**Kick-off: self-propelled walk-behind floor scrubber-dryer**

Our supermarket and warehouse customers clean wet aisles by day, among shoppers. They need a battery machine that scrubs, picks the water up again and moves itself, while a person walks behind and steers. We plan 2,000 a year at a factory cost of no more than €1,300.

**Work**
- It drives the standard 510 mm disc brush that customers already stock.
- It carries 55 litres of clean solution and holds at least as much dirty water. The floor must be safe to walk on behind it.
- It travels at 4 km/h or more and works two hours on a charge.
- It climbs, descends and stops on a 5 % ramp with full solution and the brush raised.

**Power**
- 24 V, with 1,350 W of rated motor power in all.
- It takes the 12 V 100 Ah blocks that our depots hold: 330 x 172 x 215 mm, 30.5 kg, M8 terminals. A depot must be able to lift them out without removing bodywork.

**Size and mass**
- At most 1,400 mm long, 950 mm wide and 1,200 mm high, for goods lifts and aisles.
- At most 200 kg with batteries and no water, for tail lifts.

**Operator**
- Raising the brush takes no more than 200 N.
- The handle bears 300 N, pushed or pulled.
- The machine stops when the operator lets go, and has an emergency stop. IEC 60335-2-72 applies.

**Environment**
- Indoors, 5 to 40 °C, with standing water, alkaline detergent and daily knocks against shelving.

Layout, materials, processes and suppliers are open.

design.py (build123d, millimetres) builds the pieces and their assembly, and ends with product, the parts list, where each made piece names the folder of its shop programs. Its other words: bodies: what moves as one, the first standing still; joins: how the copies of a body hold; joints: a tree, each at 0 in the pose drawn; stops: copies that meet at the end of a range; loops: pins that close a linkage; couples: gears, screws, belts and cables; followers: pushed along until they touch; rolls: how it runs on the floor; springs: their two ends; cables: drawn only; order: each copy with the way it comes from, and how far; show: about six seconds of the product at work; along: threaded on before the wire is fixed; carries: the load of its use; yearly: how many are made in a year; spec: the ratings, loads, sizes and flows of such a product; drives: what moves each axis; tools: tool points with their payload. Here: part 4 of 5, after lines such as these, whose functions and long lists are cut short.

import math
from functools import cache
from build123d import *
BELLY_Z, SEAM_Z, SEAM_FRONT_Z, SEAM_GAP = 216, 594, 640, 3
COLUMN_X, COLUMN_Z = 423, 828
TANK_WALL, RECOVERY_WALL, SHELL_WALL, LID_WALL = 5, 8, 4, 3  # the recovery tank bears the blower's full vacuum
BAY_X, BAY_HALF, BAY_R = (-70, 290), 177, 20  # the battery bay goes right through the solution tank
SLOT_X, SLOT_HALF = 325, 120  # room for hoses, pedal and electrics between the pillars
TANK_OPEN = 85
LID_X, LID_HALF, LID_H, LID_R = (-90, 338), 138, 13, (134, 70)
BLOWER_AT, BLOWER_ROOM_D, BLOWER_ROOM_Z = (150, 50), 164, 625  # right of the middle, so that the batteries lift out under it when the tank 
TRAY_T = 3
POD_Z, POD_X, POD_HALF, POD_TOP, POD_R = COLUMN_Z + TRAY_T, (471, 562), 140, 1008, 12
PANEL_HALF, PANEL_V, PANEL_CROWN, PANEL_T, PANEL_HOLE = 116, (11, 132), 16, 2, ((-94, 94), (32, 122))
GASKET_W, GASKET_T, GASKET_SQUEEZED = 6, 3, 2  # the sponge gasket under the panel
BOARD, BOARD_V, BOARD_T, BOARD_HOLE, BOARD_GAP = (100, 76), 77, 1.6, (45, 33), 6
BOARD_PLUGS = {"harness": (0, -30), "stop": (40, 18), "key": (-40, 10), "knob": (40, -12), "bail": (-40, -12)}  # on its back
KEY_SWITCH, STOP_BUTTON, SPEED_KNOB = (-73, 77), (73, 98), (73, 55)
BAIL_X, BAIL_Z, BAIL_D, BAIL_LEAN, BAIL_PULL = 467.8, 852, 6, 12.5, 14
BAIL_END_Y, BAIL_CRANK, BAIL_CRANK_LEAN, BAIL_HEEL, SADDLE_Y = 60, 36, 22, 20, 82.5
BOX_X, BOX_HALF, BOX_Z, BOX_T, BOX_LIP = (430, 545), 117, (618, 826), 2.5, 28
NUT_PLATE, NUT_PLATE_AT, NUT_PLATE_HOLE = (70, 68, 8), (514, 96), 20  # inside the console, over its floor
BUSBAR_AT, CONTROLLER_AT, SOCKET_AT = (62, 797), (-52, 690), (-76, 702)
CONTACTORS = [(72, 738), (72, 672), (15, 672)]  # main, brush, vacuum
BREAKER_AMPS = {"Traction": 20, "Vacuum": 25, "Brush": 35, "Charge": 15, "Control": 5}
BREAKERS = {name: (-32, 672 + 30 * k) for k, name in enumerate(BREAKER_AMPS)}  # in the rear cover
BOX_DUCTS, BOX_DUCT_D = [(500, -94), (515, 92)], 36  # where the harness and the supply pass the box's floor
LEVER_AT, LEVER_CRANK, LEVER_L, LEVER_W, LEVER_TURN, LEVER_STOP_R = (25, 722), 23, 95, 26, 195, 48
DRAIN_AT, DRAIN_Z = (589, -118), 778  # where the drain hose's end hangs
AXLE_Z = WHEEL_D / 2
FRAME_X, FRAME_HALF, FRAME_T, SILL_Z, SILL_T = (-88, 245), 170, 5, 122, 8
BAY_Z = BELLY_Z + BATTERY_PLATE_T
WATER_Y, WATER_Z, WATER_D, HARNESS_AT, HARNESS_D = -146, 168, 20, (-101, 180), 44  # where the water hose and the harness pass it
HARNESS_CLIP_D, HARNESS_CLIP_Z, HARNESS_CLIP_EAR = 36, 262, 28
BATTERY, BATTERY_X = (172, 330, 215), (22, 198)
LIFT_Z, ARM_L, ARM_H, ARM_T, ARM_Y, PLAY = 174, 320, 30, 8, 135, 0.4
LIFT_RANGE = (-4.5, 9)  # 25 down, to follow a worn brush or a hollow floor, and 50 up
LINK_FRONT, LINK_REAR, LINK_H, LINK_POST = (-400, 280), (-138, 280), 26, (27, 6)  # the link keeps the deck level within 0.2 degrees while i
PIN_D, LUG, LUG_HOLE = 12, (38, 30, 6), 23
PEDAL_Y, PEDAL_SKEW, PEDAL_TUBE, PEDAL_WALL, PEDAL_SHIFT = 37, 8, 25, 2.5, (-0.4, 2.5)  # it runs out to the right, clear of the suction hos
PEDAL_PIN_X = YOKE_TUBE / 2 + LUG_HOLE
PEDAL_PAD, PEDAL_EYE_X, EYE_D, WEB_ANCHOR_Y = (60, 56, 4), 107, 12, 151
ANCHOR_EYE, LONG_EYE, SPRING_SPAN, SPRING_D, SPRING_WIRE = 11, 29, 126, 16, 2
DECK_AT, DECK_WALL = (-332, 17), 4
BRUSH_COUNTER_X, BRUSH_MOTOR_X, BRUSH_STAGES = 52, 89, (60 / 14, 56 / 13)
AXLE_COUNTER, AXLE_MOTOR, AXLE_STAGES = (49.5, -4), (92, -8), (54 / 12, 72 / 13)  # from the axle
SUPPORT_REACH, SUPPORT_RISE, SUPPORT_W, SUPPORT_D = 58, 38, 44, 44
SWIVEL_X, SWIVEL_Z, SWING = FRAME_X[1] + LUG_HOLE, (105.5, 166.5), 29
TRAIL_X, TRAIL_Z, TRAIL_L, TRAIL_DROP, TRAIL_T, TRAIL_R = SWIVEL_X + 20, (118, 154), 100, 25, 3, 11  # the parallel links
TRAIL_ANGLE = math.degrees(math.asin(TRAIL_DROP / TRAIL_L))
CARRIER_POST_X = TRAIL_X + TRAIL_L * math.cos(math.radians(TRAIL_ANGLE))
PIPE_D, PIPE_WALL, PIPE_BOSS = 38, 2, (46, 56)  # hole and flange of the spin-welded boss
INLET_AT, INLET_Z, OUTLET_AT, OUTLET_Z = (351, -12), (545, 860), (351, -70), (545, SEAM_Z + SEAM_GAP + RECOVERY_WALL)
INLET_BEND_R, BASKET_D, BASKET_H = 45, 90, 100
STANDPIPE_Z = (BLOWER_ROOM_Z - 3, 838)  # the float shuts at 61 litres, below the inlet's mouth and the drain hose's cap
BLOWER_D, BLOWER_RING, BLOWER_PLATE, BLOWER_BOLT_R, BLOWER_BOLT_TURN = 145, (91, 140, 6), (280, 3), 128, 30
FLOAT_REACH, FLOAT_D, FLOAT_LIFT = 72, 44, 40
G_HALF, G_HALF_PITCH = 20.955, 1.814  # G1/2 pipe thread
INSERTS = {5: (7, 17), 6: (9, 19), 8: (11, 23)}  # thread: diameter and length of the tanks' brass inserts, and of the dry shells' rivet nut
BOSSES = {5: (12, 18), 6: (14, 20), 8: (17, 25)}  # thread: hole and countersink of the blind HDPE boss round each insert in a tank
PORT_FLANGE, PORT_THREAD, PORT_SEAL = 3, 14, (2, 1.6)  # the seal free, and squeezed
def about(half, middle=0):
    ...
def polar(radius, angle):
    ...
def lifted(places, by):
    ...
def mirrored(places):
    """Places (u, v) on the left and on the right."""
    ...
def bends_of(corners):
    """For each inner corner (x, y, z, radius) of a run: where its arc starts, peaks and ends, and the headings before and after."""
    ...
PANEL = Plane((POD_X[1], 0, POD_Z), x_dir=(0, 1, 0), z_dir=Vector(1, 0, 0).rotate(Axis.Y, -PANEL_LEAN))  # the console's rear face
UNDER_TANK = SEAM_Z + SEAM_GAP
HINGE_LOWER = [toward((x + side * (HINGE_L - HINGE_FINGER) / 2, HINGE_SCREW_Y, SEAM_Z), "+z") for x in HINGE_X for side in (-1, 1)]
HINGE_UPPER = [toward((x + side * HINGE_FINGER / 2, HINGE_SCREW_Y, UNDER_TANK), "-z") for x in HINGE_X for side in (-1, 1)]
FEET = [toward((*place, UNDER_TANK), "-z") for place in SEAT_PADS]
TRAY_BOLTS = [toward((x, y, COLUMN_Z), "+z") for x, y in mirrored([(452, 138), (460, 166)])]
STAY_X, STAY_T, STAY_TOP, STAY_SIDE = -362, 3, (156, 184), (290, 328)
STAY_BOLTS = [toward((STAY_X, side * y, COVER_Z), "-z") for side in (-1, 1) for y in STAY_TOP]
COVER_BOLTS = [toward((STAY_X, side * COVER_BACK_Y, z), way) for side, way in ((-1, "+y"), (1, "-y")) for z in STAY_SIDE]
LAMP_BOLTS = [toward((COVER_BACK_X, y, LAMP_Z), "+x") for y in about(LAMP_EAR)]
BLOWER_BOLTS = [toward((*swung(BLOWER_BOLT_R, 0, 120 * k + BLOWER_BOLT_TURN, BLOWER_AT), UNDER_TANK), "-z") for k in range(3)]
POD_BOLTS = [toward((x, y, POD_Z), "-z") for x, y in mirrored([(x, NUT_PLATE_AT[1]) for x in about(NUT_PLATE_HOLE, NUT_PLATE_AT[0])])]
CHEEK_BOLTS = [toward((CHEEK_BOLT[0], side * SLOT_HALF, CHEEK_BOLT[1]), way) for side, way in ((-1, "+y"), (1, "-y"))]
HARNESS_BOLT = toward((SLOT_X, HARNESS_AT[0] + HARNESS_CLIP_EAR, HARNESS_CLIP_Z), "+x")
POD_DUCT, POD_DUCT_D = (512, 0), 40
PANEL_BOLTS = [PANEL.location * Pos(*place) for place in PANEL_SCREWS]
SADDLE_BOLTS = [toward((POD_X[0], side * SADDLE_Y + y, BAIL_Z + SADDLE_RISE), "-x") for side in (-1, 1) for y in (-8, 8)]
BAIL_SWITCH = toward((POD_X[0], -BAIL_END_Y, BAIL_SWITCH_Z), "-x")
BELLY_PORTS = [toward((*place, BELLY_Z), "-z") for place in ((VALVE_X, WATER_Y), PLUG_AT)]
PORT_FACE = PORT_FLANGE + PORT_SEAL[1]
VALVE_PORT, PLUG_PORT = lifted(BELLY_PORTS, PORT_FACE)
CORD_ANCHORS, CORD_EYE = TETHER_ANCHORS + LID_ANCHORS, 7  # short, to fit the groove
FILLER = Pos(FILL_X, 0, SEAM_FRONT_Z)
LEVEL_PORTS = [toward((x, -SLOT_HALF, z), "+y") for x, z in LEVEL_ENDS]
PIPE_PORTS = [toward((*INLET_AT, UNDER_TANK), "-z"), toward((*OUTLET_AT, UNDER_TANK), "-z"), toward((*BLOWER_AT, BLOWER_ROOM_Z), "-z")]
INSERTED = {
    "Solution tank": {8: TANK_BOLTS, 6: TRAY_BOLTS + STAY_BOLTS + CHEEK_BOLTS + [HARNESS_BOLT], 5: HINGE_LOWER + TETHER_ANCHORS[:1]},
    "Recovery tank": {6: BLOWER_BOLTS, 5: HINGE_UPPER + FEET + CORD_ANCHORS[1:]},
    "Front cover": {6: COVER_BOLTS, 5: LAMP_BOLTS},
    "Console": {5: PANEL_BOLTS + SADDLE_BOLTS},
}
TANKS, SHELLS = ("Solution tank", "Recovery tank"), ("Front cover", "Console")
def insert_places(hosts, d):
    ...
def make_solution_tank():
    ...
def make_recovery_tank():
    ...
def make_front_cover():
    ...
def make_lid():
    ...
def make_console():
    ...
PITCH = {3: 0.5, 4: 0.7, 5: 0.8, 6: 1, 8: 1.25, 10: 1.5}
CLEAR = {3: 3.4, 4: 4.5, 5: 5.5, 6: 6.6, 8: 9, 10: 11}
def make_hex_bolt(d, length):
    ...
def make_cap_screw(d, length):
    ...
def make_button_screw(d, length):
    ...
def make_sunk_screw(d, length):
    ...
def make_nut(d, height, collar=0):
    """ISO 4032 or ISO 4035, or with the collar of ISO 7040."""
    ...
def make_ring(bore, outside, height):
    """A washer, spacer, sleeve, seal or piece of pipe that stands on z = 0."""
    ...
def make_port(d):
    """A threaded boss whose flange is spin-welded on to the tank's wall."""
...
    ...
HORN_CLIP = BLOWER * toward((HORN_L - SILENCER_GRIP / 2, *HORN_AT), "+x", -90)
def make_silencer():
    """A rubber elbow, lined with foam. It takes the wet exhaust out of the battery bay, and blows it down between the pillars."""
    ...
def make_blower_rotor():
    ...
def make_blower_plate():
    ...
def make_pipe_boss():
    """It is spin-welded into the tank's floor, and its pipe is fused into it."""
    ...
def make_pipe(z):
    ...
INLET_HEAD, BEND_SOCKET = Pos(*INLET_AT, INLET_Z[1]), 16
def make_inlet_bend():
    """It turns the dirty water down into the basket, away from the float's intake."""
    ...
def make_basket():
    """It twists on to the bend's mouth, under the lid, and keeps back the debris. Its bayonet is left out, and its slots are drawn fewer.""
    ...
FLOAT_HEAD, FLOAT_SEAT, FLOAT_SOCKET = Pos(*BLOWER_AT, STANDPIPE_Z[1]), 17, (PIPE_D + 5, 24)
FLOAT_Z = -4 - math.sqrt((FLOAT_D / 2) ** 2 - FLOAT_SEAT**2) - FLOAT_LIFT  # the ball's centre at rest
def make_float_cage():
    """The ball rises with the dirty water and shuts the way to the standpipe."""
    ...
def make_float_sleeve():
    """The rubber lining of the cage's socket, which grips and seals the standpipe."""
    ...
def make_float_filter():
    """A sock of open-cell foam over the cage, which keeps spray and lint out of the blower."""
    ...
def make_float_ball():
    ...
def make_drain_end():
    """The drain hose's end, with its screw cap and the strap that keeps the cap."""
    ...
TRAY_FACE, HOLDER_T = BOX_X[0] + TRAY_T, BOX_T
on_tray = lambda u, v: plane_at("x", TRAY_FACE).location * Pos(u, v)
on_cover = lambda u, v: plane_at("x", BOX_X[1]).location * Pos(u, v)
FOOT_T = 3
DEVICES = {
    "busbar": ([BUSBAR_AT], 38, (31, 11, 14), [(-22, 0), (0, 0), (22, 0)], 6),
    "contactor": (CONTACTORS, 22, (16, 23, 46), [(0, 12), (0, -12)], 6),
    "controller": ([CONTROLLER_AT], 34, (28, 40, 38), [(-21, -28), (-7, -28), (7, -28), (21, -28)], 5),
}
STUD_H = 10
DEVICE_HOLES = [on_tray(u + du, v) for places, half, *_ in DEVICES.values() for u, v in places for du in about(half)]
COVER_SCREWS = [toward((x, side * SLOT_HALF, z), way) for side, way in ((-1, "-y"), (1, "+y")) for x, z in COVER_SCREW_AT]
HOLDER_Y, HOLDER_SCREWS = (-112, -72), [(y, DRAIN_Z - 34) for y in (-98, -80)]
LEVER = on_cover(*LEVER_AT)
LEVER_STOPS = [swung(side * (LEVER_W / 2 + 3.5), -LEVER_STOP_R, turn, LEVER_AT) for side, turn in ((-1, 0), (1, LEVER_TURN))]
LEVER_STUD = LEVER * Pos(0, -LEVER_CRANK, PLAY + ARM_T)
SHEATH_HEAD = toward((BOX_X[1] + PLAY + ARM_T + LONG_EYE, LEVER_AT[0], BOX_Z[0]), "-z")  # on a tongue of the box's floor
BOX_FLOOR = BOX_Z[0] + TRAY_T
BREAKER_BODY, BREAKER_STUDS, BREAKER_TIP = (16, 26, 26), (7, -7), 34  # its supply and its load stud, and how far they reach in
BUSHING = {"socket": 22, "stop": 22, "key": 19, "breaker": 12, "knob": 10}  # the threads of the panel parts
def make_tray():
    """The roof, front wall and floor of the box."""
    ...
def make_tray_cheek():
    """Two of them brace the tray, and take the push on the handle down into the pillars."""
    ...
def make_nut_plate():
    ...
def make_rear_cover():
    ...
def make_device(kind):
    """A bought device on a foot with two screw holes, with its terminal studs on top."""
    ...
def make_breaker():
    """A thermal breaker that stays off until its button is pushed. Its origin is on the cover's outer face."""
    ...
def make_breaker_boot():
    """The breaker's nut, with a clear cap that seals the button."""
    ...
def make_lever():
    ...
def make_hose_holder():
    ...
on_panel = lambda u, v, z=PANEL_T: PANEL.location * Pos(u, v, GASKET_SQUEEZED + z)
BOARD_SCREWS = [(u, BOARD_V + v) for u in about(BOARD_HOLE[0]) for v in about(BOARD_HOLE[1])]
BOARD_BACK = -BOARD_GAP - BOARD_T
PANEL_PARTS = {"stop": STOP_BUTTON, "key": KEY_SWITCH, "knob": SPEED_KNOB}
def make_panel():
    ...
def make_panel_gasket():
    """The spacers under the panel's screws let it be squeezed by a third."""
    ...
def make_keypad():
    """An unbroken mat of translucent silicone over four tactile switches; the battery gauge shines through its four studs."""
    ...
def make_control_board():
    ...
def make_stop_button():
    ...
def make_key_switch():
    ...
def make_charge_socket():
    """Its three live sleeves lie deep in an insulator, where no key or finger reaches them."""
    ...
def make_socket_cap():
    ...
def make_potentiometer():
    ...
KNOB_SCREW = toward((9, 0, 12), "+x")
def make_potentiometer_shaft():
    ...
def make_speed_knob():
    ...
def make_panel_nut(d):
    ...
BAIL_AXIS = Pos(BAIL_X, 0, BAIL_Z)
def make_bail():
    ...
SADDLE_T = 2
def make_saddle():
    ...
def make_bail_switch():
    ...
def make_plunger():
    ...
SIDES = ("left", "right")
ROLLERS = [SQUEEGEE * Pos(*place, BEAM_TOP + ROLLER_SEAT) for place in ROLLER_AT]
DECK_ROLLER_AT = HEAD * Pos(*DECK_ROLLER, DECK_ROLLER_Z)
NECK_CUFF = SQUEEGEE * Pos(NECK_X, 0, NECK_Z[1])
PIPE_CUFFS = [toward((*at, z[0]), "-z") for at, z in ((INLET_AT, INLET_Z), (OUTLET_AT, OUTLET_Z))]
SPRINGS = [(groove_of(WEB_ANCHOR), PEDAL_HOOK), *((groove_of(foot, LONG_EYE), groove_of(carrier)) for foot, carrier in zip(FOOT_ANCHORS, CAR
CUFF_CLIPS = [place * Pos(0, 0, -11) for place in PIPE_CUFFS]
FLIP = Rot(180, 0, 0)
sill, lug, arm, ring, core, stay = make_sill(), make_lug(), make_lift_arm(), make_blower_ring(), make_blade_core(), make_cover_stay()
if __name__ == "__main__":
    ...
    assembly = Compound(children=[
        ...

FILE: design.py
        *[place * make_port(G_HALF) for place in BELLY_PORTS],  # Port boss
        *[place * make_port_seal(G_HALF) for place in lifted(BELLY_PORTS, PORT_FACE - PORT_SEAL[0])],  # Port seal
        *[place * make_port(12) for place in LEVEL_PORTS],  # Level boss
        *[place * make_port_seal(12) for place in lifted(LEVEL_PORTS, PORT_FACE - PORT_SEAL[0])],  # Level seal
        Location() * make_solution_tank(),  # Solution tank-1
        *[place * make_anchor(5, INSERTS[5][1] - 3, CORD_EYE) for place in CORD_ANCHORS],  # Cord anchor
        HARNESS_BOLT * make_harness_clip(),  # Harness clip-1
        PLUG_PORT * make_drain_plug(),  # Drain plug-1
        VALVE_PORT * make_valve_body(),  # Water valve-1
        VALVE_PORT * make_valve_handle(),  # Valve handle-1
        SOLENOID * make_solenoid(),  # Solenoid valve-1
        *[place * make_button_screw(4, 12) for place in SOLENOID_SCREWS],  # Solenoid screw
        FILLER * make_fill_cap(),  # Fill cap-1
        *[place * make_battery() for place in BATTERIES],  # Battery
        *[place * make_hex_bolt(8, 12) for place in POLES if place is not PLUS_POLE],  # Pole bolt
        PLUS_POLE * make_main_fuse(),  # Main fuse-1
        PLUS_POLE * Pos(0, 0, FUSE_BAR_T) * make_hex_bolt(8, 16),  # Fuse bolt-1
        Location() * make_front_cover(),  # Front cover-1
        LAMP * make_lamp_body(),  # Lamp body-1
        LAMP * make_lamp_optic(),  # Lamp optic-1
        *[place * make_button_screw(5, 16) for place in lifted(LAMP_BOLTS, 3)],  # Lamp screw
        *[place * stay for place in STAYS],  # Cover stay
        *[place * make_button_screw(6, 20) for place in lifted(COVER_BOLTS + STAY_BOLTS, STAY_T)],  # Stay screw
        *[place * make_lower_leaf() for place in HINGES],  # Lower leaf
        *[place * make_upper_leaf() for place in HINGES],  # Upper leaf
        *[place * make_hinge_pin() for place in HINGES],  # Hinge pin
        *[place * make_sunk_screw(5, 16) for place in lifted(HINGE_LOWER + HINGE_UPPER, SEAM_GAP)],  # Hinge screw
        Location() * make_recovery_tank(),  # Recovery tank-1
        *[place * make_foot() for place in FEET],  # Tank foot
        Location() * make_lid_seal(),  # Lid seal-1
        Location() * make_lid(),  # Lid-1
        *[place * make_pipe_boss() for place in PIPE_PORTS],  # Pipe boss
        Pos(*INLET_AT, INLET_Z[0]) * make_pipe(INLET_Z),  # Inlet pipe-1
        Pos(*OUTLET_AT, OUTLET_Z[0]) * make_pipe(OUTLET_Z),  # Outlet pipe-1
        Pos(*BLOWER_AT, STANDPIPE_Z[0]) * make_pipe(STANDPIPE_Z),  # Standpipe-1
        *[place * make_cuff(PIPE_D) for place in PIPE_CUFFS],  # Pipe cuff
        *[place * make_hose_clip(PIPE_D + 8) for place in [*CUFF_CLIPS, HORN_CLIP]],  # Hose clip
        INLET_HEAD * make_inlet_bend(),  # Inlet bend-1
        INLET_HEAD * Pos(-2 * INLET_BEND_R, 0) * make_basket(),  # Debris basket-1
        FLOAT_HEAD * make_float_cage(),  # Float cage-1
        FLOAT_HEAD * FLIP * make_float_sleeve(),  # Float sleeve-1
        FLOAT_HEAD * Pos(-FLOAT_REACH, 0, -4) * FLIP * make_float_filter(),  # Float filter-1
        FLOAT_HEAD * Pos(-FLOAT_REACH, 0, FLOAT_Z) * make_float_ball(),  # Float ball-1
        BLOWER * make_blower_case(),  # Blower case-1
        BLOWER * make_blower_rotor(),  # Blower rotor-1
        BLOWER * make_silencer(),  # Exhaust silencer-1
        *[BLOWER * Pos(0, 0, z) * ring for z in (FAN_Z[1], FAN_Z[0] - BLOWER_RING[2])],  # Blower ring
        Pos(*BLOWER_AT, BLOWER_PLATE_Z) * Rot(0, 0, BLOWER_BOLT_TURN) * make_blower_plate(),  # Blower plate-1
        *[place * make_ring(CLEAR[6], 14, BLOWER_SPACER_L) for place in BLOWER_BOLTS],  # Blower spacer
        *[place * make_cap_screw(6, 70) for place in lifted(BLOWER_BOLTS, UNDER_TANK - BLOWER_PLATE_Z)],  # Blower screw
        Location() * make_tray(),  # Tray-1
        *[Pos(0, y) * make_tray_cheek() for y in (-SLOT_HALF, BOX_HALF)],  # Tray cheek
        *[place * make_cap_screw(6, 20) for place in lifted(TRAY_BOLTS + CHEEK_BOLTS + [HARNESS_BOLT], TRAY_T)],  # Tray screw
        *[Pos(*place, POD_Z + SHELL_WALL) * make_nut_plate() for place in mirrored([NUT_PLATE_AT])],  # Nut plate
        *[place * make_cap_screw(6, 16) for place in lifted(POD_BOLTS, TRAY_T)],  # Console screw
        Pos(*POD_DUCT, COLUMN_Z) * make_cable_grommet(POD_DUCT_D - 6, POD_DUCT_D, TRAY_T + SHELL_WALL),  # Console grommet-1
        *[Pos(*place, BOX_Z[0]) * make_cable_grommet(BOX_DUCT_D - 6, BOX_DUCT_D, TRAY_T) for place in BOX_DUCTS],  # Box grommet
        on_tray(*BUSBAR_AT) * make_device("busbar"),  # Busbar-1
        *[on_tray(*place) * make_device("contactor") for place in CONTACTORS],  # Contactor
        on_tray(*CONTROLLER_AT) * make_device("controller"),  # Traction controller-1
        *[place * make_cap_screw(4, 8) for place in lifted(DEVICE_HOLES, FOOT_T)],  # Device screw
        *[place * FLIP * make_clinch_nut(4) for place in lifted(DEVICE_HOLES, -TRAY_T)],  # Device nut
        Location() * make_rear_cover(),  # Rear cover-1
        on_cover(*BREAKERS["Traction"]) * make_breaker(),  # Traction breaker-1
        on_cover(*BREAKERS["Vacuum"]) * make_breaker(),  # Vacuum breaker-1
        on_cover(*BREAKERS["Brush"]) * make_breaker(),  # Brush breaker-1
        on_cover(*BREAKERS["Charge"]) * make_breaker(),  # Charge breaker-1
        on_cover(*BREAKERS["Control"]) * make_breaker(),  # Control breaker-1
        *[on_cover(*place) * make_breaker_boot() for place in BREAKERS.values()],  # Breaker boot
        *[place * make_button_screw(5, 8) for place in COVER_SCREWS],  # Cover screw
        *[place * FLIP * make_clinch_nut(5) for place in lifted(COVER_SCREWS, BOX_HALF - SLOT_HALF - BOX_T)],  # Cover nut
        *[on_cover(*place) * Pos(0, 0, -BOX_T) * FLIP * make_clinch_nut(4) for place in HOLDER_SCREWS + LEVER_STOPS],  # Clinch nut
        *[place * make_cap_screw(4, 8) for place in lifted([on_cover(*p) for p in HOLDER_SCREWS], HOLDER_T)],  # Holder screw
        *[on_cover(*place) * make_cap_screw(4, 6) for place in LEVER_STOPS],  # Lever stop
        LEVER * make_lever(),  # Squeegee lever-1
        LEVER_STUD * make_anchor(8, 7, LONG_EYE),  # Cable stud-1
        Location() * make_hose_holder(),  # Hose holder-1
        Pos(*DRAIN_AT, DRAIN_Z) * Rot(0, 0, -50) * make_drain_end(),  # Drain end-1
        on_cover(*SOCKET_AT) * make_charge_socket(),  # Charge socket-1
        on_cover(*SOCKET_AT) * make_socket_cap(),  # Socket cap-1
        Location() * make_console(),  # Console-1
        on_panel(0, 0, 0) * make_panel(),  # Panel-1
        on_panel(0, 0, -GASKET_T) * make_panel_gasket(),  # Panel gasket-1
        *[place * make_ring(5.3, 10, GASKET_SQUEEZED) for place in PANEL_BOLTS],  # Panel spacer
        *[place * make_button_screw(5, 16) for place in lifted(PANEL_BOLTS, GASKET_SQUEEZED + PANEL_T)],  # Panel screw
        *[on_panel(*place) * FLIP * make_ring(3, 4.2, PANEL_T + BOARD_GAP) for place in BOARD_SCREWS],  # Standoff
        on_panel(0, BOARD_V, BOARD_BACK) * make_control_board(),  # Control board-1
        *[on_panel(*place, BOARD_BACK) * FLIP * make_button_screw(3, 6) for place in BOARD_SCREWS],  # Board screw
        on_panel(0, BOARD_V) * make_keypad(),  # Keypad-1
        on_panel(*STOP_BUTTON) * make_stop_button(),  # Stop button-1
        on_panel(*KEY_SWITCH) * make_key_switch(),  # Key switch-1
        on_panel(*SPEED_KNOB) * make_potentiometer(),  # Potentiometer-1
        on_panel(*SPEED_KNOB) * make_potentiometer_shaft(),  # Potentiometer shaft-1
        on_panel(*SPEED_KNOB) * make_speed_knob(),  # Speed knob-1
        on_panel(*SPEED_KNOB) * KNOB_SCREW * make_set_screw(3, 6),  # Knob screw-1
        *[place * FLIP * make_panel_nut(22) for place in (on_panel(*STOP_BUTTON, 0), on_cover(*SOCKET_AT) * Pos(0, 0, -BOX_T))],  # M22 nut
        on_panel(*KEY_SWITCH, 0) * FLIP * make_panel_nut(BUSHING["key"]),  # M19 nut-1
        on_panel(*SPEED_KNOB) * make_panel_nut(BUSHING["knob"]),  # M10 nut-1
        BAIL_AXIS * make_bail(),  # Bail-1
        *[Pos(POD_X[0], y, BAIL_Z) * make_saddle() for y in about(SADDLE_Y)],  # Saddle
        *[place * make_button_screw(5, 16) for place in lifted(SADDLE_BOLTS, SADDLE_T)],  # Saddle screw
        BAIL_SWITCH * make_bail_switch(),  # Bail switch-1
        BAIL_SWITCH * Pos(0, 0, -SHELL_WALL) * FLIP * make_nut(12, 6),  # Switch nut-1
        BAIL_SWITCH * make_plunger(),  # Switch plunger-1
    ])


# ================================================================ Product
def made(material, finish, *names, **more):
    return {name: {"folder": name.lower().replace(" ", "_"), "material": material, "finish": finish, **more} for name in names}


def standard(what, *names, **more):
    return {name: {"bought": what, **more} for name in names}


def unit(what, *parts):
    """The parts of one bought unit: name, material, finish, grams and threads."""
    return {name: {"bought": what, "material": material, "finish": finish, **({"grams": grams} if grams else {}), **({"threads": threads} if threads else {})} for name, material, finish, grams, *threads in parts}


def thread(male, d, z, at=(0, 0), pitch=None):
    return {"male": male, "d": d, "pitch": pitch or PITCH[d], "from": [*at, z[0]], "to": [*at, z[1]]}


def each(name, *numbers):
    return [f"{name}-{k}" for k in numbers]


def upto(name, last, first=1):
    return each(name, *range(first, last + 1))


def one(*names):
    return [f"{name}-1" for name in names]


def xyz(vector):
    return [round(v, 3) + 0.0 for v in Vector(vector)]


UP, DOWN, FRONT, REAR, LEFT, RIGHT = [0, 0, 1], [0, 0, -1], [-1, 0, 0], [1, 0, 0], [0, -1, 0], [0, 1, 0]
STEEL, STAINLESS, ALUMINIUM, BRASS, ZINC = "mild steel S235", "stainless steel 304", "aluminium A380", "brass C360", "zinc steel"
BLACK, SILVER, GREY, BLUE, RED = "#141517 paint", "#c6c9cd paint", "#707477 plastic", "#0a6cff plastic", "#a3243a rubber"
DARK = "#1b1c1e plastic"
RACE, GEAR, AXLE_STEEL = "bearing steel 100Cr6", "case-hardening steel 16MnCr5", "alloy steel 42CrMo4"

INSERT_KINDS = {**{(f"M{d} boss", f"M{d} insert"): (TANKS, d) for d in (8, 6, 5)}, **{(f"M{d} shell insert",): (SHELLS, d) for d in (6, 5)}}


def inserts_in(host):
    """For each kind of insert in a shell: its pieces, the number of its first copy there, and the places."""
    return [(names, len(insert_places(hosts[: hosts.index(host)], d)) + 1, INSERTED[host][d]) for names, (hosts, d) in INSERT_KINDS.items() if host in hosts and d in INSERTED[host]]


def insert_copies(host, pieces=2):
    return [copy for names, first, places in inserts_in(host) for name in names[:pieces] for copy in upto(name, first + len(places) - 1, first)]


# Screws that end in a tapped hole or an insert have a locking patch (DIN 267-28); the pivots have lock nuts.
PIECES = {
    **made("HDPE", GREY, "Solution tank"),
    **made("HDPE", BLUE, "Recovery tank"),
    **made("HDPE", "#5b5f62 plastic", "Front cover", "Lid", "Console"),
    **made("PP", "#3c3f42 plastic", "Fill cap"),
    **made("PP", "#7a7e83 plastic", "Hub cap"),
    **made("PP", DARK, "Blade core"),
    **made("rubber EPDM", "#8b8f95 rubber", "Skirt"),
    **made("HDPE", DARK, "Inlet pipe", "Outlet pipe", "Standpipe"),
    **made("acetal (POM)", DARK, "Lift bush"),
    **made("rubber NR", RED, "Front blade", "Rear blade"),
    **made("foam", "black rubber", "Blower ring", "Panel gasket"),  # closed-cell EPDM sponge
    **made(ALUMINIUM, SILVER, "Deck"),
    **made(ALUMINIUM, "#a9adb2 paint", "Squeegee beam"),
    **made(STEEL, BLACK, "Frame channel", "Sill", "Tail plate", "Tank rail", "Tank bearer", "Battery plate", "Lug", "Pedal lug", "Swivel foot", "Link post", "Yoke tube", "Lift arm", "Level link", "Pedal tube", "Pedal riser", "Pedal pad"),
    **made(STEEL, BLACK, "Left deck bracket", "Right deck bracket", "Swivel block", "Cable arm", "Trailing link", "Carrier", "Carrier post", "Cover stay", "Blower plate"),
    **made(STEEL, BLACK, "Tray", "Tray cheek", "Rear cover", "Squeegee lever", "Hose holder", "Panel"),
    **made(STEEL, ZINC, "Support bracket", "Drive boss", "Drive star", "Nut plate"),
    **made("stainless steel 303", "stainless steel", "Lift shaft", "Pivot sleeve"),
    **made(STAINLESS, "stainless steel", "Bail", "Spring"),
    **made("FR4", "green", "Control board"),
    **unit(
        "transaxle gearbox 25:1 with differential, 24 V 300 W motor and spring brake with hand release",
        ("Transaxle case", ALUMINIUM, "aluminium", 2600),
        ("Traction stator", STEEL, BLACK, 2900),
        ("Traction rotor", "copper", "copper", 2300),
        ("Traction bearing", RACE, "steel", 37),
        ("Traction brake", STEEL, ZINC, 850),
        ("Brake lever", STEEL, ZINC, 40),
        ("Axle counter gear", GEAR, "steel", 450),
        ("Left half shaft", AXLE_STEEL, "steel", 900, thread(False, 8, (WHEEL_HUB_Z[1] - 1, WHEEL_HUB_Z[1] - 23))),
        ("Right half shaft", AXLE_STEEL, "steel", 1100, thread(False, 8, (WHEEL_HUB_Z[1] - 1, WHEEL_HUB_Z[1] - 23))),
        ("Axle bearing", RACE, "steel", 106),
        ("Axle seal", "rubber NBR", "black rubber", 12),
    ),
    **unit(
        "brush gearbox 18.5:1 with 24 V 550 W motor",
        ("Gearbox case", ALUMINIUM, "aluminium", 2400, *(thread(False, 8, (SEAT_Z, SEAT_Z + 19), at) for at in GEARBOX_BOLTS)),
        ("Brush stator", STEEL, BLACK, 3900),
        ("Brush rotor", "copper", "copper", 3500),
        ("Brush motor bearing", RACE, "steel", 37),
        ("Brush counter gear", GEAR, "steel", 320),
        ("Brush shaft", AXLE_STEEL, "steel", 950, thread(False, 8, (HUB_Z[0] + 1, HUB_Z[0] + 23))),
        ("Brush bearing", RACE, "steel", 106),
        ("Brush seal", "rubber NBR", "black rubber", 12),
    ),
    **unit("two-stage tangential bypass vacuum motor 24 V 500 W", ("Blower case", STEEL, ZINC, 1700), ("Blower rotor", "aluminium 6061-T6", "aluminium", 750)),
    **unit("exhaust elbow 40, foam lined", ("Exhaust silencer", "rubber EPDM", "black rubber", 130)),
    **unit("worm-drive hose clip DIN 3017 32-50", ("Hose clip", STAINLESS, "stainless steel", 20)),
    **unit("return bend 38 with strainer basket", ("Inlet bend", "HDPE", DARK, 90), ("Debris basket", "PP", "white plastic", 55)),
    **unit("adjustable tie rod 100 with two M8 rod ends, stainless", ("Tie rod", STAINLESS, "stainless steel", 105), ("Rod ball", "stainless steel 420", "stainless steel", 10)),
    **unit("Bowden cable adjuster M6", ("Cable adjuster", STAINLESS, "stainless steel", 8, thread(True, 6, (ADJUSTER[1], ADJUSTER[0])))),
    **unit("drive wheel 200 x 50, keyed bore 20", ("Wheel core", ALUMINIUM, "#c4c7cb paint", 1100), ("Tyre", "rubber", "#8d9196 rubber", 750)),
    **unit("swivel caster 80, plate 70 x 70", ("Caster plate", STEEL, ZINC, 260), ("Caster fork", STEEL, ZINC, 330), ("Caster wheel", "PA6", "#46494d plastic", 160)),
    **unit("disc brush 510 with three-lug plate", ("Brush plate", "PP", DARK, 2000), ("Brush bristles", "PP", "#d9d9d2 plastic", 900)),
    **unit("strip brush ring 580", ("Skirt bristles", "PA6", "#0d0d0e plastic", 220)),
    **unit("bumper roller 74 x 26, black", ("Deck roller", "rubber", "black rubber", 95), ("Deck roller hub", "PA6", DARK, 14)),
    **unit("bumper roller 74 x 26, grey", ("End roller", "rubber", "#34373a rubber", 95), ("End roller hub", "PA6", "#d4d6d8 plastic", 14)),
    **unit("rigid stem caster 44, M8 stem", ("Support fork", STEEL, ZINC, 75, thread(True, 8, (SUPPORT_TOP + 15, BEAM_TOP + 16))), ("Support wheel", "PA6", "#c9cbcd plastic", 26)),
    **unit("cross knob 62, M8", ("Yellow knob", "PA6-GF30", "#f2a91c plastic", 28, thread(False, 8, (0, 24)))),
    **unit("cross knob 60, M8", ("Black knob", "PA6-GF30", DARK, 22, thread(False, 8, (0, 18)))),
    **unit("AGM battery 12 V 100 Ah", ("Battery", "ABS", "#2a2c2f plastic", 30500, *(thread(False, 8, (POLE_TOP, POLE_TOP - 15), (0, y)) for y in about(POLE_Y)))),
    **unit("LED light bar 24 V 18 W", ("Lamp body", ALUMINIUM, BLACK, 260), ("Lamp optic", "PC", "white plastic", 30)),
    **unit("ball valve G1/2 with strainer", ("Water valve", BRASS, "#26282b plastic", 260, thread(True, G_HALF, (0, -PORT_THREAD), pitch=G_HALF_PITCH)), ("Valve handle", "PA6", "#1d3f8f plastic", 6)),
    **unit("solenoid valve 24 V 6 W, 10 mm tails", ("Solenoid valve", "PA6", DARK, 150, *({"male": False, "d": 4, "pitch": PITCH[4], "from": [x, -FLANGE_Y - WATER_Y, 0], "to": [x, 10 - FLANGE_Y - WATER_Y, 0]} for x in (-12, 12)))),

    **unit("drain plug G1/2 with fluted grip", ("Drain plug", "PP", DARK, 35, thread(True, G_HALF, (0, -PORT_THREAD), pitch=G_HALF_PITCH))),
    **unit("swivel hose elbow M12 x 1.5, 10 mm tail", ("Hose elbow", "acetal (POM)", "white plastic", 6, thread(True, 12, (0, -PORT_THREAD), pitch=1.5))),
    **unit("spin-weld boss G1/2", ("Port boss", "HDPE", GREY, 6, thread(False, G_HALF, (PORT_FLANGE, PORT_FLANGE - PORT_THREAD - 1), pitch=G_HALF_PITCH))),
    **unit("spin-weld boss M12 x 1.5", ("Level boss", "HDPE", GREY, 3, thread(False, 12, (PORT_FLANGE, PORT_FLANGE - PORT_THREAD - 1), pitch=1.5))),
    **unit("flat seal 21 x 26 x 2", ("Port seal", "rubber EPDM", "black rubber", None)),
    **unit("flat seal 12 x 17 x 2", ("Level seal", "rubber EPDM", "black rubber", None)),
    **unit("float shut-off with filter for 38 mm pipe", ("Float cage", "PP", "white plastic", 90), ("Float filter", "foam", "#3a3d40 rubber", 4), ("Float sleeve", "rubber EPDM", "black rubber", 10), ("Float ball", "PP", "orange plastic", 9)),
    **unit("drain hose end 38 with cap and strap", ("Drain end", "PP", DARK, 45)),
    **unit("hose cuff 38", ("Pipe cuff", "rubber EPDM", "black rubber", 50)),
    **unit("hose cuff 45", ("Squeegee cuff", "rubber EPDM", "black rubber", 60)),
    **unit("spin-weld socket for 38 mm pipe", ("Pipe boss", "HDPE", BLUE, 8)),
    **unit("cable grommet 36 x 44", ("Harness grommet", "rubber EPDM", "black rubber", None)),
    **unit("cable grommet 34 x 40", ("Console grommet", "rubber EPDM", "black rubber", None)),
    **unit("cable grommet 30 x 36", ("Box grommet", "rubber EPDM", "black rubber", None)),
    **unit("cable grommet 13 x 20", ("Hose grommet", "rubber EPDM", "black rubber", None)),
    **unit("lined cable clip 30", ("Harness clip", STAINLESS, "black rubber", 18)),
    **unit("EPDM sponge edge seal, by the metre", ("Lid seal", "foam", "black rubber", 55)),
    **unit("flush hinge leaf 82, forked", ("Lower leaf", STAINLESS, "stainless steel", 70)),
    **unit("flush hinge leaf 82, with stop", ("Upper leaf", STAINLESS, "stainless steel", 65)),
    **unit("knurled hinge pin 5 x 82", ("Hinge pin", STAINLESS, "stainless steel", 14)),
    **unit("battery terminal fuse 80 A, M8", ("Main fuse", "copper", "nickel", 70)),
    **unit("busbar 150 A, 3 x M6", ("Busbar", "PBT-GF30", DARK, 90)),
    **unit("contactor 80 A, coil 24 V 6 W", ("Contactor", "PBT-GF30", DARK, 200)),
    **{f"{name} breaker": unit(f"push-to-reset circuit breaker 24 V {amps} A, M12", ("breaker", "PBT-GF30", DARK, 25, thread(True, 12, (6, -BOX_T), pitch=1)))["breaker"] for name, amps in BREAKER_AMPS.items()},
    **unit("sealing boot with nut M12 x 1", ("Breaker boot", "PA6", DARK, 3, thread(False, 12, (0, 6.5), pitch=1))),
    **unit("DC traction controller 24 V 50 A with current limit and brake output", ("Traction controller", ALUMINIUM, BLACK, 330)),
    **unit("female charge socket 24 V 16 A, M22, with inhibit contact and cap", ("Charge socket", "PA6", DARK, 25, thread(True, 22, (0, -14), pitch=1)), ("Socket cap", "rubber EPDM", "black rubber", 4)),
    **unit("emergency stop button 24 V 6 A, M22", ("Stop button", "PA6", "red plastic", 45, thread(True, 22, (0, -14), pitch=1))),
    **unit("key switch 24 V 4 A, M19", ("Key switch", "zinc", "chrome", 50, thread(True, 19, (0, -14), pitch=1))),
    **unit("potentiometer 5k, M10", ("Potentiometer", STEEL, ZINC, 20, thread(True, 10, (6, -PANEL_T), pitch=0.75)), ("Potentiometer shaft", BRASS, "brass", 6)),
    **unit("knob for 6 mm shaft, with brass bush", ("Speed knob", "ABS", DARK, 9, {"male": False, "d": 3, "pitch": PITCH[3], "from": [3, 0, KNOB_SCREW.position.Z], "to": [10.5, 0, KNOB_SCREW.position.Z]})),
    **unit("translucent silicone keypad, 4 keys", ("Keypad", "silicone", "#c9d3df rubber", 7)),
    **unit("plunger switch 24 V 3 A, M12, sprung", ("Bail switch", BRASS, "nickel", 20, thread(True, 12, (0, -14), pitch=1)), ("Switch plunger", "acetal (POM)", DARK, 1)),
    **unit("half saddle for 6 mm rod", ("Saddle", "acetal (POM)", DARK, 3)),
    **{f"M{d} nut": unit(f"panel nut M{d}", ("nut", BRASS, "nickel", None, thread(False, d, (0, 3), pitch=pitch)))["nut"] for d, pitch in ((22, 1), (19, 1), (10, 0.75))},
    **{f"M{d} shell insert": unit(f"closed knurled rivet nut M{d}", ("nut", STAINLESS, "stainless steel", None, thread(False, d, (-SHELL_WALL - 2, 1 - INSERTS[d][1]))))["nut"] | {"set": True} for d in (6, 5)},
    **{name: part for d in BOSSES for name, part in unit(f"blind spin-weld boss with brass insert M{d}", (f"M{d} boss", "HDPE", GREY, None), (f"M{d} insert", BRASS, "brass", None, thread(False, d, (-0.6, -INSERTS[d][1])))).items()},
    **unit("spring anchor M5 x 5", ("Anchor", STAINLESS, "stainless steel", 4, thread(True, 5, (0, -5)))),
    **unit("spring anchor M5 x 14", ("Cord anchor", STAINLESS, "stainless steel", 5, thread(True, 5, (0, 3 - INSERTS[5][1])))),
    **unit("spring anchor M8 x 6, long post", ("Foot anchor", STAINLESS, "stainless steel", 20, thread(True, 8, (0, -LUG[2])))),
    **unit("spring anchor M8 x 7, long post", ("Cable stud", STAINLESS, "stainless steel", 20, thread(True, 8, (0, -7)))),
    **unit("eye bolt DIN 444 M5 x 40", ("Eye bolt", STAINLESS, "stainless steel", 9, thread(True, 5, (EYE_D / 2 - 24, EYE_D / 2 - 40)))),
    **unit("rubber buffer 18 x 3 with M5 stud", ("Tank foot", "rubber", "black rubber", None, thread(True, 5, (0, 3 - INSERTS[5][1])))),
    **unit("spacer 6.6 x 14 x 52", ("Blower spacer", STEEL, ZINC, 49)),
    **unit("spacer 5.3 x 10 x 2", ("Panel spacer", STAINLESS, "stainless steel", None)),
    **unit("parallel key DIN 6885 A 6 x 6 x 28", ("Key", "steel C45", "steel", 8)),
    **unit("washer ISO 7094 M8", ("End washer", STEEL, ZINC, 13)),
    **unit("clevis pin 12, 44 to its groove", ("Pedal pin", STEEL, ZINC, 47)),
    **unit("clevis pin 12, 37.5 to its groove", ("Link pin", STEEL, ZINC, 41)),
    **unit("clevis pin 12, 74.5 to its groove", ("Swivel pin", STEEL, ZINC, 74)),
    **standard("ISO4017 M8x12", "Pole bolt"),
    **standard("ISO4017 M8x16", "Fuse bolt"),
    **standard("ISO4017 M8x20", "End bolt"),
    **standard("ISO4017 M8x55", "Wing bolt", "Rod bolt"),
    **standard("ISO4017 M8x60", "Clamp bolt"),
    **standard("ISO4017 M10x30", "Pivot bolt"),
    **standard("ISO4762 M4x6", "Lever stop"),
    **standard("ISO4762 M4x8", "Device screw", "Holder screw"),
    **standard("ISO4762 M6x12", "Caster screw"),
    **standard("ISO4762 M6x16", "Console screw"),
    **standard("ISO4762 M6x20", "Tray screw"),
    **standard("ISO4762 M6x70", "Blower screw"),
    **standard("ISO4762 M8x16", "Bracket screw"),
    **standard("ISO4762 M8x20", "Axle screw", "Gearbox screw"),
    **standard("ISO4762 M8x25", "Tank screw"),
    **standard("ISO4762 M8x40", "Front tank screw"),
    **standard("ISO4026 M3x6", "Knob screw"),
    **standard("ISO7380 M3x6", "Board screw"),
    **standard("ISO7380 M4x12", "Solenoid screw"),
    **standard("ISO7380 M5x8", "Cover screw"),
    **standard("ISO7380 M5x16", "Lamp screw", "Panel screw", "Saddle screw"),
    **standard("ISO7380 M6x20", "Stay screw"),
    **standard("ISO10642 M5x16", "Hinge screw"),
    **standard("ISO4017 M8x50", "Roller screw"),
    **standard("DIN1587 M8", "Roller nut"),
    **standard("ISO4032 M8", "Support nut"),
    **standard("ISO4035 M6", "Adjuster nut"),
    **standard("ISO4035 M12x1", "Switch nut"),
    **standard("ISO7040 M5", "Eye nut"),
    **standard("ISO7040 M8", "Rod nut"),
    **standard("ISO7089 M8", "Rod washer"),
    **standard("ISO7040 M10", "Pivot nut"),
    **standard("ISO7089 M10", "Pivot washer"),
    **standard("DIN6799 9", "Pin clip"),
    **standard("DIN6799 12", "Shaft clip"),
    **standard("CLINCH M4", "Clinch nut", "Device nut"),
    **standard("CLINCH M5", "Cover nut"),
    **standard("STANDOFF M3x8", "Standoff"),
}


def pivot(k):
    return [f"{name}-{k}" for name in ("Pivot sleeve", "Pivot washer", "Pivot bolt", "Pivot nut")]


def numbered(k, *names):
    return [f"{name}-{k}" for name in names]


def tie_end(k):
    return numbered(k, "Rod ball", "Rod washer", "Rod bolt", "Rod nut")


BODIES = {
    "frame": one("Frame channel"),
    **{f"{side} wheel": [f"{side.title()} half shaft-1", *numbered(k, "Key", "Wheel core", "Tyre", "End washer", "End bolt", "Hub cap")] for k, side in enumerate(SIDES, 1)},
    "axle counter gear": one("Axle counter gear"),
    "traction rotor": one("Traction rotor"),
    "brake lever": one("Brake lever"),
    **{f"{side} {body}": each(name, k) for k, side in enumerate(SIDES, 1) for body, name in (("caster", "Caster fork"), ("caster wheel", "Caster wheel"), ("end roller", "End roller"), ("support wheel", "Support wheel"))},
    "yoke": [*one("Yoke tube", "Pedal pin", "Pin clip"), *upto("Lift arm", 2), *upto("Lift bush", 2), "Lug-2", "Pedal lug-1"],
    "pedal": one("Pedal tube", "Pedal riser", "Pedal pad", "Eye bolt", "Eye nut"),
    "level link": one("Level link"),
    "deck": [
        *one("Deck", "Skirt", "Skirt bristles", "Left deck bracket", "Right deck bracket", "Gearbox case", "Brush stator", "Brush seal", "Hose elbow", "Deck roller hub", "Roller screw", "Roller nut"),
        *upto("Bracket screw", 4), *upto("Gearbox screw", 4), *upto("Brush bearing", 2), *upto("Brush motor bearing", 2), *pivot(1), *pivot(2), *pivot(3),
    ],
    "brush": [*one("Brush shaft", "Drive boss", "Drive star", "Brush plate", "Brush bristles"), *numbered(3, "Key", "End washer", "End bolt")],
    "brush counter gear": one("Brush counter gear"),
    "brush rotor": one("Brush rotor"),
    "deck roller": one("Deck roller"),
    "swivel": [*one("Swivel block", "Cable arm", "Link pin", "Cable adjuster"), *upto("Adjuster nut", 2), "Pin clip-3", *tie_end(1)],
    "lower link": one("Tie rod"),
    "upper link": ["Trailing link-1", "Link pin-3", "Pin clip-5"],
    "squeegee": [
        *one("Carrier", "Carrier post", "Squeegee beam", "Front blade", "Rear blade", "Squeegee cuff"), "Link pin-2", "Pin clip-4", *tie_end(2), *each("Anchor", 2, 3),
        *(copy for name in ("Blade core", "Clamp bolt", "Wing bolt", "Yellow knob", "Support bracket", "Support fork", "Support nut", "End roller hub") for copy in upto(name, 2)),
        *upto("Black knob", 4), *each("Roller screw", 2, 3), *each("Roller nut", 2, 3),
    ],
    "recovery tank": [
        *one("Recovery tank", "Lid seal", "Inlet pipe", "Outlet pipe", "Standpipe", "Inlet bend", "Debris basket", "Float cage", "Float sleeve", "Float filter"),
        *one("Blower case", "Blower plate", "Exhaust silencer"), *insert_copies("Recovery tank"), *upto("Hinge screw", 8, 5), *upto("Cord anchor", 4, 2),
        *(copy for name in ("Upper leaf", "Tank foot", "Pipe cuff", "Blower ring") for copy in upto(name, 2)), *(copy for name in ("Pipe boss", "Hose clip", "Blower spacer", "Blower screw") for copy in upto(name, 3)),
    ],
    "fan": one("Blower rotor"),
    "float": one("Float ball"),
    "lid": one("Lid"),
    "fill cap": one("Fill cap"),
    "socket cap": one("Socket cap"),
    "water valve": one("Valve handle"),
    "speed knob": one("Potentiometer shaft", "Speed knob", "Knob screw"),
    "bail": one("Bail"),
    "plunger": one("Switch plunger"),
    "squeegee lever": one("Squeegee lever", "Cable stud"),
}


def joined(how, host, copies):
    return [[copy, host, how] for copy in copies]


JOINS = [
    # MIG fillet welds
    *joined("weld", "Frame channel-1", [*upto("Sill", 2), *upto("Tank rail", 2), *one("Tail plate", "Link post", "Battery plate")]),
    *joined("weld", "Tail plate-1", one("Lug", "Swivel foot")),
    *joined("weld", "Yoke tube-1", upto("Lift arm", 2) + ["Lug-2", "Pedal lug-1"]),
    *([*numbered(k, "Tank bearer", "Tank rail"), "weld"] for k in (1, 2)),
    *joined("weld", "Tray-1", upto("Tray cheek", 2)),
    *joined("weld", "Pedal riser-1", one("Pedal tube", "Pedal pad")),
    ["Carrier post-1", "Carrier-1", "weld"],
    ["Cable arm-1", "Swivel block-1", "weld"],
    ["Drive star-1", "Drive boss-1", "weld"],
    # Spin welds, and the pipes' socket welds
    *joined("weld", "Solution tank-1", upto("Port boss", 2) + upto("Level boss", 2)),
    *(join for host in TANKS for join in joined("weld", f"{host}-1", insert_copies(host, 1))),
    *joined("weld", "Recovery tank-1", upto("Pipe boss", 3)),
    *([f"{pipe}-1", f"Pipe boss-{k}", "weld"] for k, pipe in enumerate(("Inlet pipe", "Outlet pipe", "Standpipe"), 1)),
    ["Inlet bend-1", "Inlet pipe-1", "weld"],
    # Rivet nuts, whose collars are upset behind the wall; press fits; clinched nuts
    *(join for host in SHELLS for join in joined("crimp", f"{host}-1", insert_copies(host))),
    *([*numbered(k, *pair), "press"] for k in (1, 2) for pair in (("Lift bush", "Lift arm"), ("Hinge pin", "Lower leaf"))),
    *joined("press", "Rear cover-1", upto("Clinch nut", 4) + upto("Cover nut", 4)),
    *joined("press", "Tray-1", upto("Device nut", len(DEVICE_HOLES))),
    *joined("press", "Panel-1", upto("Standoff", 4)),
    # Rubber that grips
    ["Lid seal-1", "Recovery tank-1", "press"],
    ["Exhaust silencer-1", "Blower case-1", "press"],
    ["Pipe cuff-1", "Inlet pipe-1", "press"],
    ["Pipe cuff-2", "Outlet pipe-1", "press"],
    ["Squeegee cuff-1", "Squeegee beam-1", "press"],
    *joined("press", "Float sleeve-1", one("Float cage", "Standpipe")),
    ["Float filter-1", "Float cage-1", "press"],
    *([f"Hose clip-{k}", copy, "clamp"] for k, copy in enumerate([*upto("Pipe cuff", 2), "Exhaust silencer-1"], 1)),
    # Catches
    *([*numbered(k, "Hub cap", "Wheel core"), "snap"] for k in (1, 2)),
    *joined("snap", "Tail plate-1", one("Harness grommet", "Hose grommet")),
    *joined("snap", "Tray-1", ["Console grommet-1", *upto("Box grommet", 2)]),
    ["Brush plate-1", "Drive star-1", "snap"],  # a bayonet with detents
    # Self-adhesive backs, bonded parts, and thread-locking compound on the three bolts that turn
    *joined("glue", "Panel-1", one("Keypad", "Panel gasket")),
    *joined("glue", "Blower case-1", upto("Blower ring", 2)),
    ["Skirt bristles-1", "Skirt-1", "glue"],
    ["Lamp optic-1", "Lamp body-1", "glue"],
    *([f"End bolt-{k}", f"{shaft}-1", "glue"] for k, shaft in enumerate(("Left half shaft", "Right half shaft", "Brush shaft"), 1)),
    # Held by their weight
    *joined("rests", "Battery plate-1", upto("Battery", 2)),
    ["Skirt-1", "Deck-1", "rests"],
    ["Drain end-1", "Hose holder-1", "rests"],
]


def joint(name, on, at, axis, moves=None, kind="hinge", **more):
    return {"name": name, "type": kind, "on": on, "moves": moves or name, "at": xyz(at), "axis": axis, **more}


TRAIL_RISE, LID_LIFT = 2 * TRAIL_ANGLE, 60
JOINTS = [
    *(joint(f"{side} wheel", "frame", place.position, LEFT) for side, place in zip(SIDES, WHEELS)),
    joint("axle counter gear", "frame", (AXLE_COUNTER[0], 105, AXLE_Z + AXLE_COUNTER[1]), LEFT),
    joint("traction rotor", "frame", TRACTION.position, LEFT),
    joint("brake lever", "frame", BRAKE_END.position, LEFT, range=[0, BRAKE_RELEASE], holds_by=one("Brake lever", "Traction brake")),
    *(joint(f"{side} caster", "frame", (place * Pos(0, 0, SILL_Z - 17)).position, UP) for side, place in zip(SIDES, CASTERS)),
    *(joint(f"{side} caster wheel", f"{side} caster", (place * Pos(CASTER_AXLE[0], 0, CASTER_AXLE[1])).position, LEFT) for side, place in zip(SIDES, CASTERS)),
    joint("deck lift", "frame", LIFT.position, RIGHT, "yoke", range=[0, LIFT_RANGE[1]]),  # a new brush meets a level floor at 0; as it wears, the deck floats on down to -4.5
    joint("pedal latch", "yoke", (PEDAL_PIN_X, PEDAL_Y, LIFT_Z), UP, "pedal", range=list(PEDAL_SHIFT), after={"deck lift": LIFT_RANGE[1]}),
    joint("deck pitch", "yoke", (-ARM_L, 0, LIFT_Z), RIGHT, "deck"),
    joint("level link", "frame", (LINK_REAR[0], ARM_Y + ARM_T / 2, LINK_REAR[1]), RIGHT),
    joint("brush", "deck", (*DECK_AT, SEAT_Z), UP),
    joint("brush counter gear", "deck", (HEAD * Pos(BRUSH_COUNTER_X, 0, GEAR_Z[0])).position, UP),
    joint("brush rotor", "deck", BRUSH_MOTOR.position, UP),
    joint("deck roller", "deck", DECK_ROLLER_AT.position, UP),
    joint("squeegee swing", "frame", (SWIVEL_X, 0, sum(SWIVEL_Z) / 2), UP, "swivel", range=[-SWING, SWING]),
    joint("squeegee lift", "swivel", (TRAIL_X, 0, TRAIL_Z[1]), LEFT, "upper link", range=[0, round(TRAIL_RISE, 1)]),  # the floor bears it at 0; over a hollow it sinks 20 more
    joint("lower link", "swivel", TIE_BALLS[0].position, LEFT),
    joint("squeegee level", "upper link", (CARRIER_POST_X, 0, TRAIL_Z[1] - TRAIL_DROP), LEFT, "squeegee"),
    *(joint(f"{side} end roller", "squeegee", place.position, UP) for side, place in zip(SIDES, ROLLERS)),
    *(joint(f"{side} support wheel", "squeegee", (place * Pos(0, 0, SUPPORT_D / 2)).position, LEFT) for side, place in zip(SIDES, SUPPORT_STEMS)),
    joint("squeegee lever", "frame", LEVER.position, REAR, range=[0, LEVER_TURN]),
    joint("recovery tank", "frame", HINGES[0].position, REAR, range=[0, TANK_OPEN]),
    joint("fan", "recovery tank", (*BLOWER_AT, FAN_Z[0]), UP),
    joint("float", "recovery tank", (FLOAT_HEAD * Pos(-FLOAT_REACH, 0, FLOAT_Z)).position, UP, kind="slide", range=[0, FLOAT_LIFT], holds_by="load"),
    joint("lid", "recovery tank", (sum(LID_X) / 2, 0, 950), UP, kind="slide", range=[0, LID_LIFT], loose=True),
    joint("fill cap", "frame", FILLER.position, UP, kind="slide", range=[0, 14], loose=True),
    joint("socket cap", "frame", on_cover(*SOCKET_AT).position, REAR, kind="slide", range=[0, 8], loose=True),
    joint("water valve", "frame", (VALVE_PORT * Pos(0, 20, VALVE_STEM)).position, LEFT, range=[0, 90], holds_by=one("Valve handle", "Water valve")),
    joint("speed knob", "frame", on_panel(*SPEED_KNOB).position, xyz(PANEL.z_dir), range=[-135, 135], holds_by=one("Potentiometer shaft", "Potentiometer")),
    joint("bail", "frame", BAIL_AXIS.position, RIGHT, range=[0, BAIL_PULL], holds_by="hand"),
    joint("plunger", "frame", BAIL_SWITCH.position, REAR, kind="slide", range=[0, 8]),
]

STOPS = [
    {"joint": "deck lift", "at": LIFT_RANGE[1], "between": one("Pedal tube", "Tail plate")},
    *({"joint": "squeegee swing", "at": end, "between": one("Swivel block", "Tail plate")} for end in (-SWING, SWING)),
    *({"joint": "squeegee lever", "at": end, "between": ["Squeegee lever-1", f"Lever stop-{k}"]} for k, end in enumerate((0, LEVER_TURN), 1)),
    *({"joint": "float", "at": end, "between": one("Float ball", "Float cage")} for end in (0, FLOAT_LIFT)),
    {"joint": "recovery tank", "at": 0, "between": one("Tank foot", "Solution tank")},
    {"joint": "recovery tank", "at": TANK_OPEN, "between": one("Upper leaf", "Solution tank")},  # the tether is taut first, and takes the load
    {"joint": "bail", "at": 0, "between": one("Bail", "Console")},
    {"joint": "bail", "at": BAIL_PULL, "between": one("Bail", "Console")},
]


def geared(follows, drive, ratio, *between):
    return {"follows": follows, "drive": drive, "ratio": -ratio, "between": one(*between), "unit": True}


COUPLES = [
    # The differential drives both half shafts; here the gears follow the right one
    geared("axle counter gear", "right wheel", AXLE_STAGES[0], "Axle counter gear", "Right half shaft"),
    geared("traction rotor", "axle counter gear", AXLE_STAGES[1], "Traction rotor", "Axle counter gear"),
    geared("brush counter gear", "brush", BRUSH_STAGES[0], "Brush counter gear", "Brush shaft"),
    geared("brush rotor", "brush counter gear", BRUSH_STAGES[1], "Brush rotor", "Brush counter gear"),
    # The lever's crank draws 45 of cable: 13 of slack, and 32 for the lift. It goes 15 degrees past its dead centre, which keeps the squeegee up.
    # The ratio is its mean
    {"follows": "squeegee lift", "drive": "squeegee lever", "ratio": TRAIL_RISE / LEVER_TURN, "cable": True},
]


def spring(k, body):
    place, length = spring_between(*SPRINGS[k - 1]), SPRING_SPAN - 2 * SPRING_HOOK
    return {"copy": f"Spring-{k}", "from": ["frame", xyz(place.position)], "to": [body, xyz((place * Pos(0, 0, length)).position)]}


# ---------------------------------------------------------------- Cables and hoses
def lead(d, finish, *corners, bend=None):
    """A cable through corners, each a point on the frame or (body, point), with bends of 3.4 diameters or of a given radius."""
    bodies, points = zip(*((c[0], Vector(c[1])) if isinstance(tuple(c)[0], str) else ("frame", Vector(c)) for c in corners))
    through = [[bodies[0], xyz(points[0]), xyz((points[1] - points[0]).normalized())]]
    for body, (start, _, end, come, go) in zip(bodies[1:], bends_of([(*point, bend or 3.4 * d) for point in points])):
        through += [[body, xyz(start), xyz(come)], [body, xyz(end), xyz(go)]]
    through.append([bodies[-1], xyz(points[-1]), xyz((points[-1] - points[-2]).normalized())])
    return {"d": d, "finish": finish, "through": through}


def at(place, *point):
    return (place * Pos(*point)).position


def terminal(kind, k, stud, plane):
    """The tip of a device's stud (or its plug, with stud None), and the corner over it in a wiring plane."""
    places, _, (_, length, height), studs, _ = DEVICES[kind]
    tip = at(on_tray(*places[k]), *((0, length + 2, height - 8) if stud is None else (*studs[stud], height + STUD_H)))
    return [tip, Vector(plane, tip.Y, tip.Z)]


def jumper(d, finish, first, second, plane):
    return lead(d, finish, *terminal(*first, plane), *terminal(*second, plane)[::-1])


def breaker(name, stud):
    """Where a lead's ring lug leaves a breaker's supply (0) or load (1) stud."""
    return at(on_cover(*BREAKERS[name]), 0, BREAKER_STUDS[stud], 2 - BOX_T - BREAKER_TIP)


def service_loop(name, stud):
    return [(breaker(name, stud).X, y, z) for y, z in BREAKER_LOOPS[name][stud]]


def from_breaker(d, name, stud, *device):
    start = breaker(name, stud)
    return lead(d, PLUS, start, *service_loop(name, stud), *terminal(*device, start.X)[::-1])


def trunk(dy, dz):
    """Through the box's floor, along the left pillar, down the tank's rear wall through the clip, and through the tail plate."""
    (duct_x, duct_y), x, y, z = BOX_DUCTS[0], SLOT_X + HARNESS_CLIP_D / 2 - dz, HARNESS_AT[0] + dy, HARNESS_AT[1] + dz
    box = [(duct_x - dz, duct_y + dy, level) for level in (BOX_FLOOR + 24, 592 + dz)]
    return [*box, (430 - dz / 2, y, 592 + dz), (x, y, 400), (x, y, z), (215, y, z)]


def supply(k, dx, dy):
    """From the battery bay through the duct, right of the exhaust, and up through the box's floor."""
    (y, z), (duct_x, duct_y) = DUCT_WAYS[k], BOX_DUCTS[1]
    return [(BAY_X[1] - 14, y, z), (SLOT_X + 16, y, z), (400, y + 30, z - 6), *((duct_x + dx, duct_y + dy, level) for level in (z - 6, BOX_FLOOR + 32))]


def under_yoke(y):
    return [(80, y, 162), (25, y, 138), (-45, y, 138)]


def board_pin(u, v=BOARD_PLUGS["harness"][1], back=28):
    return [at(on_panel(u, BOARD_V + v, BOARD_BACK), 0, 0, -z) for z in (0, back)]


def from_board(u):
    return [*board_pin(u), (POD_DUCT[0] + 3, u, 795)]


def to_board(name, depth):
    place = on_panel(*PANEL_PARTS[name])
    return lead(3, SIGNAL, at(place, 0, 0, -depth), at(place, 0, 0, -depth - 12), *board_pin(*BOARD_PLUGS[name], depth + 2)[::-1])


def brush_lead(finish, source, plane, side):
    tip = at(BRUSH_MOTOR, BRUSH_MOTOR_D / 2 + 8, 4 * side, BRUSH_MOTOR_L - 13)
    rise = [("yoke", (-125, 4 * side - 20, 190)), ("deck", tip + Vector(40, 0, 0)), ("deck", tip)]
    return lead(6, finish, *terminal(*source, plane), *trunk(4 * side, 7), *under_yoke(4 * side - 62), *rise)


def traction_lead(finish, stud, side):
    tip = at(TRACTION, TRACTION_D / 2 + 8, 0, TRACTION_L - 13 - 4 * side)
    return lead(5, finish, *terminal("controller", 0, stud, 502), *trunk(4 * side, -7), tip + Vector(35, 0, 0), tip)


def blower_lead(finish, source, side):
    """It loops to the hinged side, so that the tank can open, and passes back under the exhaust."""
    x, z, rear = BLOWER_AT[0] + 4 * side, BLOWER_FOOT + 35, BAY_X[1] - 10
    loop = [("recovery tank", (x, y, z)) for y in (BLOWER_AT[1] - BLOWER_MOTOR_R, -70)] + [("recovery tank", (x - 50, -140, z - 10)), (x + 60, -162, 500 + 4 * side), (rear, -130, 520 + 4 * side)]
    _, *way = supply(2 + (side > 0), -9, 3 * side)
    return lead(5, finish, *loop, (rear, way[0][1], 520 + 4 * side), (rear, *way[0][1:]), *way, *terminal(*source, 508)[::-1])


def suction_hose():
    """Wire-wound. Its loop is a trap for the water that runs back, and pays out when the tank opens."""
    points = [at(NECK_CUFF, *CUFF_END), *map(Vector, SUCTION_LOOP), at(PIPE_CUFFS[0], *CUFF_END)]
    loop = [["frame", xyz(point), xyz((after - before).normalized())] for before, point, after in zip(points, points[1:], points[2:])]
    return {"d": 42, "finish": HOSE, "through": [["squeegee", xyz(points[0]), UP], *loop, ["recovery tank", xyz(points[-1]), UP]]}


def drain_hose():
    """Out of its holder, it reaches down to a floor drain behind the squeegee."""
    start, end = at(PIPE_CUFFS[1], 0, 0, CUFF_L - CUFF_GRIP), Vector(*DRAIN_AT, DRAIN_Z - 30)
    r = (end.X - start.X) / 2
    bend = [(start + Vector(r * (1 - c), 0, -10 - r * s), (s, 0, -c)) for c, s in (polar(1, 45 * k) for k in range(1, 5))]
    through = [["recovery tank", xyz(start), DOWN], *(["frame", xyz(point), xyz(way)] for point, way in bend), ["frame", xyz(end), UP]]
    return {"d": PIPE_D, "finish": HOSE, "through": through}


PLUS, MINUS, SIGNAL, HOSE = "red rubber", "black rubber", "grey rubber", "#1b1c1e rubber"
POLE_Z, TAIL_END = BAY_Z + POLE_TOP - 2, (26, 0, 14)
DUCT_WAYS = [(70, 566), (77, 579), (67, 583), (73, 589)]  # of the two battery leads and the two blower leads
SHEATH = [at(SHEATH_HEAD, 0, 0, ADJUSTER[2]), at(SHEATH_HEAD, 0, 0, 150), (340, 60, 460), *(("swivel", at(SHEATH_FOOT, 0, 0, z)) for z in (80, ADJUSTER[2]))]
CUFF_END = (0, 0, CUFF_L - CUFF_GRIP)
SUCTION_LOOP = [(405, 30, 335), (455, 50, 420), (550, 25, 430), (590, -40, 370), (535, -85, 300), (440, -85, 305), (370, -30, 390)]  # between the pillars
# Service loops let the rear cover and the panel stand off while their leads are connected
BREAKER_LOOPS = {  # corners (y, z) of each breaker's supply lead and load lead
    "Traction": ([(30, 795)], [(15, 670), (15, 630), (-55, 630)]),
    "Vacuum": ([(20, 810)], [(0, 760), (40, 760)]),
    "Brush": ([(20, 640)], [(30, 810)]),
    "Charge": ([(25, 665)], []),
    "Control": ([(30, 690)], [(20, 745), (-10, 745)]),
}
SOCKET_LOOPS = {"return": [(490, -85, 800)], "inhibit": [(495, -100, 785), (490, -52, 785)]}
BAIL_LOOP = [(505, -45, 950), (500, -15, 950)]

# Rails
#   24 V power, 80 A: two 12 V 100 Ah batteries in series, main fuse on the plus pole, 16 mm2 leads, main contactor; all returns end on the busbar.
#   24 V charging, 15 A: the charge breaker, ahead of the main contactor, with 2.5 mm2 leads to the 16 A charge socket.
#   24 V control, 2 A: the 5 A control breaker, 0.75 mm2 leads, the board's own fuse, and on through the key switch and the stop button.
#   5 V, 50 mA: the board's regulator, behind the stop button, for the controller chip, keys and gauge.
# Loads; a breaker that has tripped stays off until it is pushed
#   brush motor, 29 A, peak 70 A: 35 A breaker and brush contactor, 6 mm2 pair
#   vacuum motor, 21 A, peak 50 A: 25 A breaker and vacuum contactor, 4 mm2 pair
#   traction motor, 16 A, peak 48 A: 20 A breaker and traction controller, 4 mm2 pair; its brake, 0.6 A: the controller's brake output, two cores
#   three contactor coils and the solenoid valve, 0.25 A each, and the lamp, 0.75 A: outputs of the board, two cores each
#   bail switch: it carries the feed of the brush contactor, the solenoid valve and the controller's enable input, and the board reads it
#   speed knob: an input of the board, which sends throttle and direction to the controller
#   when the bail is let go, the controller slows the machine over 2.5 s, gently enough to keep the casters down, and then lets the brake fall in
#   key switch and stop button: in series ahead of the outputs and of the chip. Either one drops the main contactor, and the brake falls in;
#     the chip wakes with all outputs off, so that nothing starts until a key is pressed
#   charge socket: its third contact goes to the controller's inhibit input, so that the machine can't drive while it charges
# The lugs, plugs, cable eyes and small hose clips at the ends are left out
CABLES = [
    lead(9, MINUS, (BATTERY_X[0] + 10, -POLE_Y, POLE_Z), (BATTERY_X[1] - 10, -POLE_Y, POLE_Z)),
    lead(9, PLUS, at(PLUS_POLE, *FUSE_STUD), at(PLUS_POLE, *FUSE_STUD) + Vector(50, 0, 0), (205, 140, 490), (274, 100, 510), *supply(1, 5, 6), *terminal("contactor", 0, 0, 522)[::-1]),
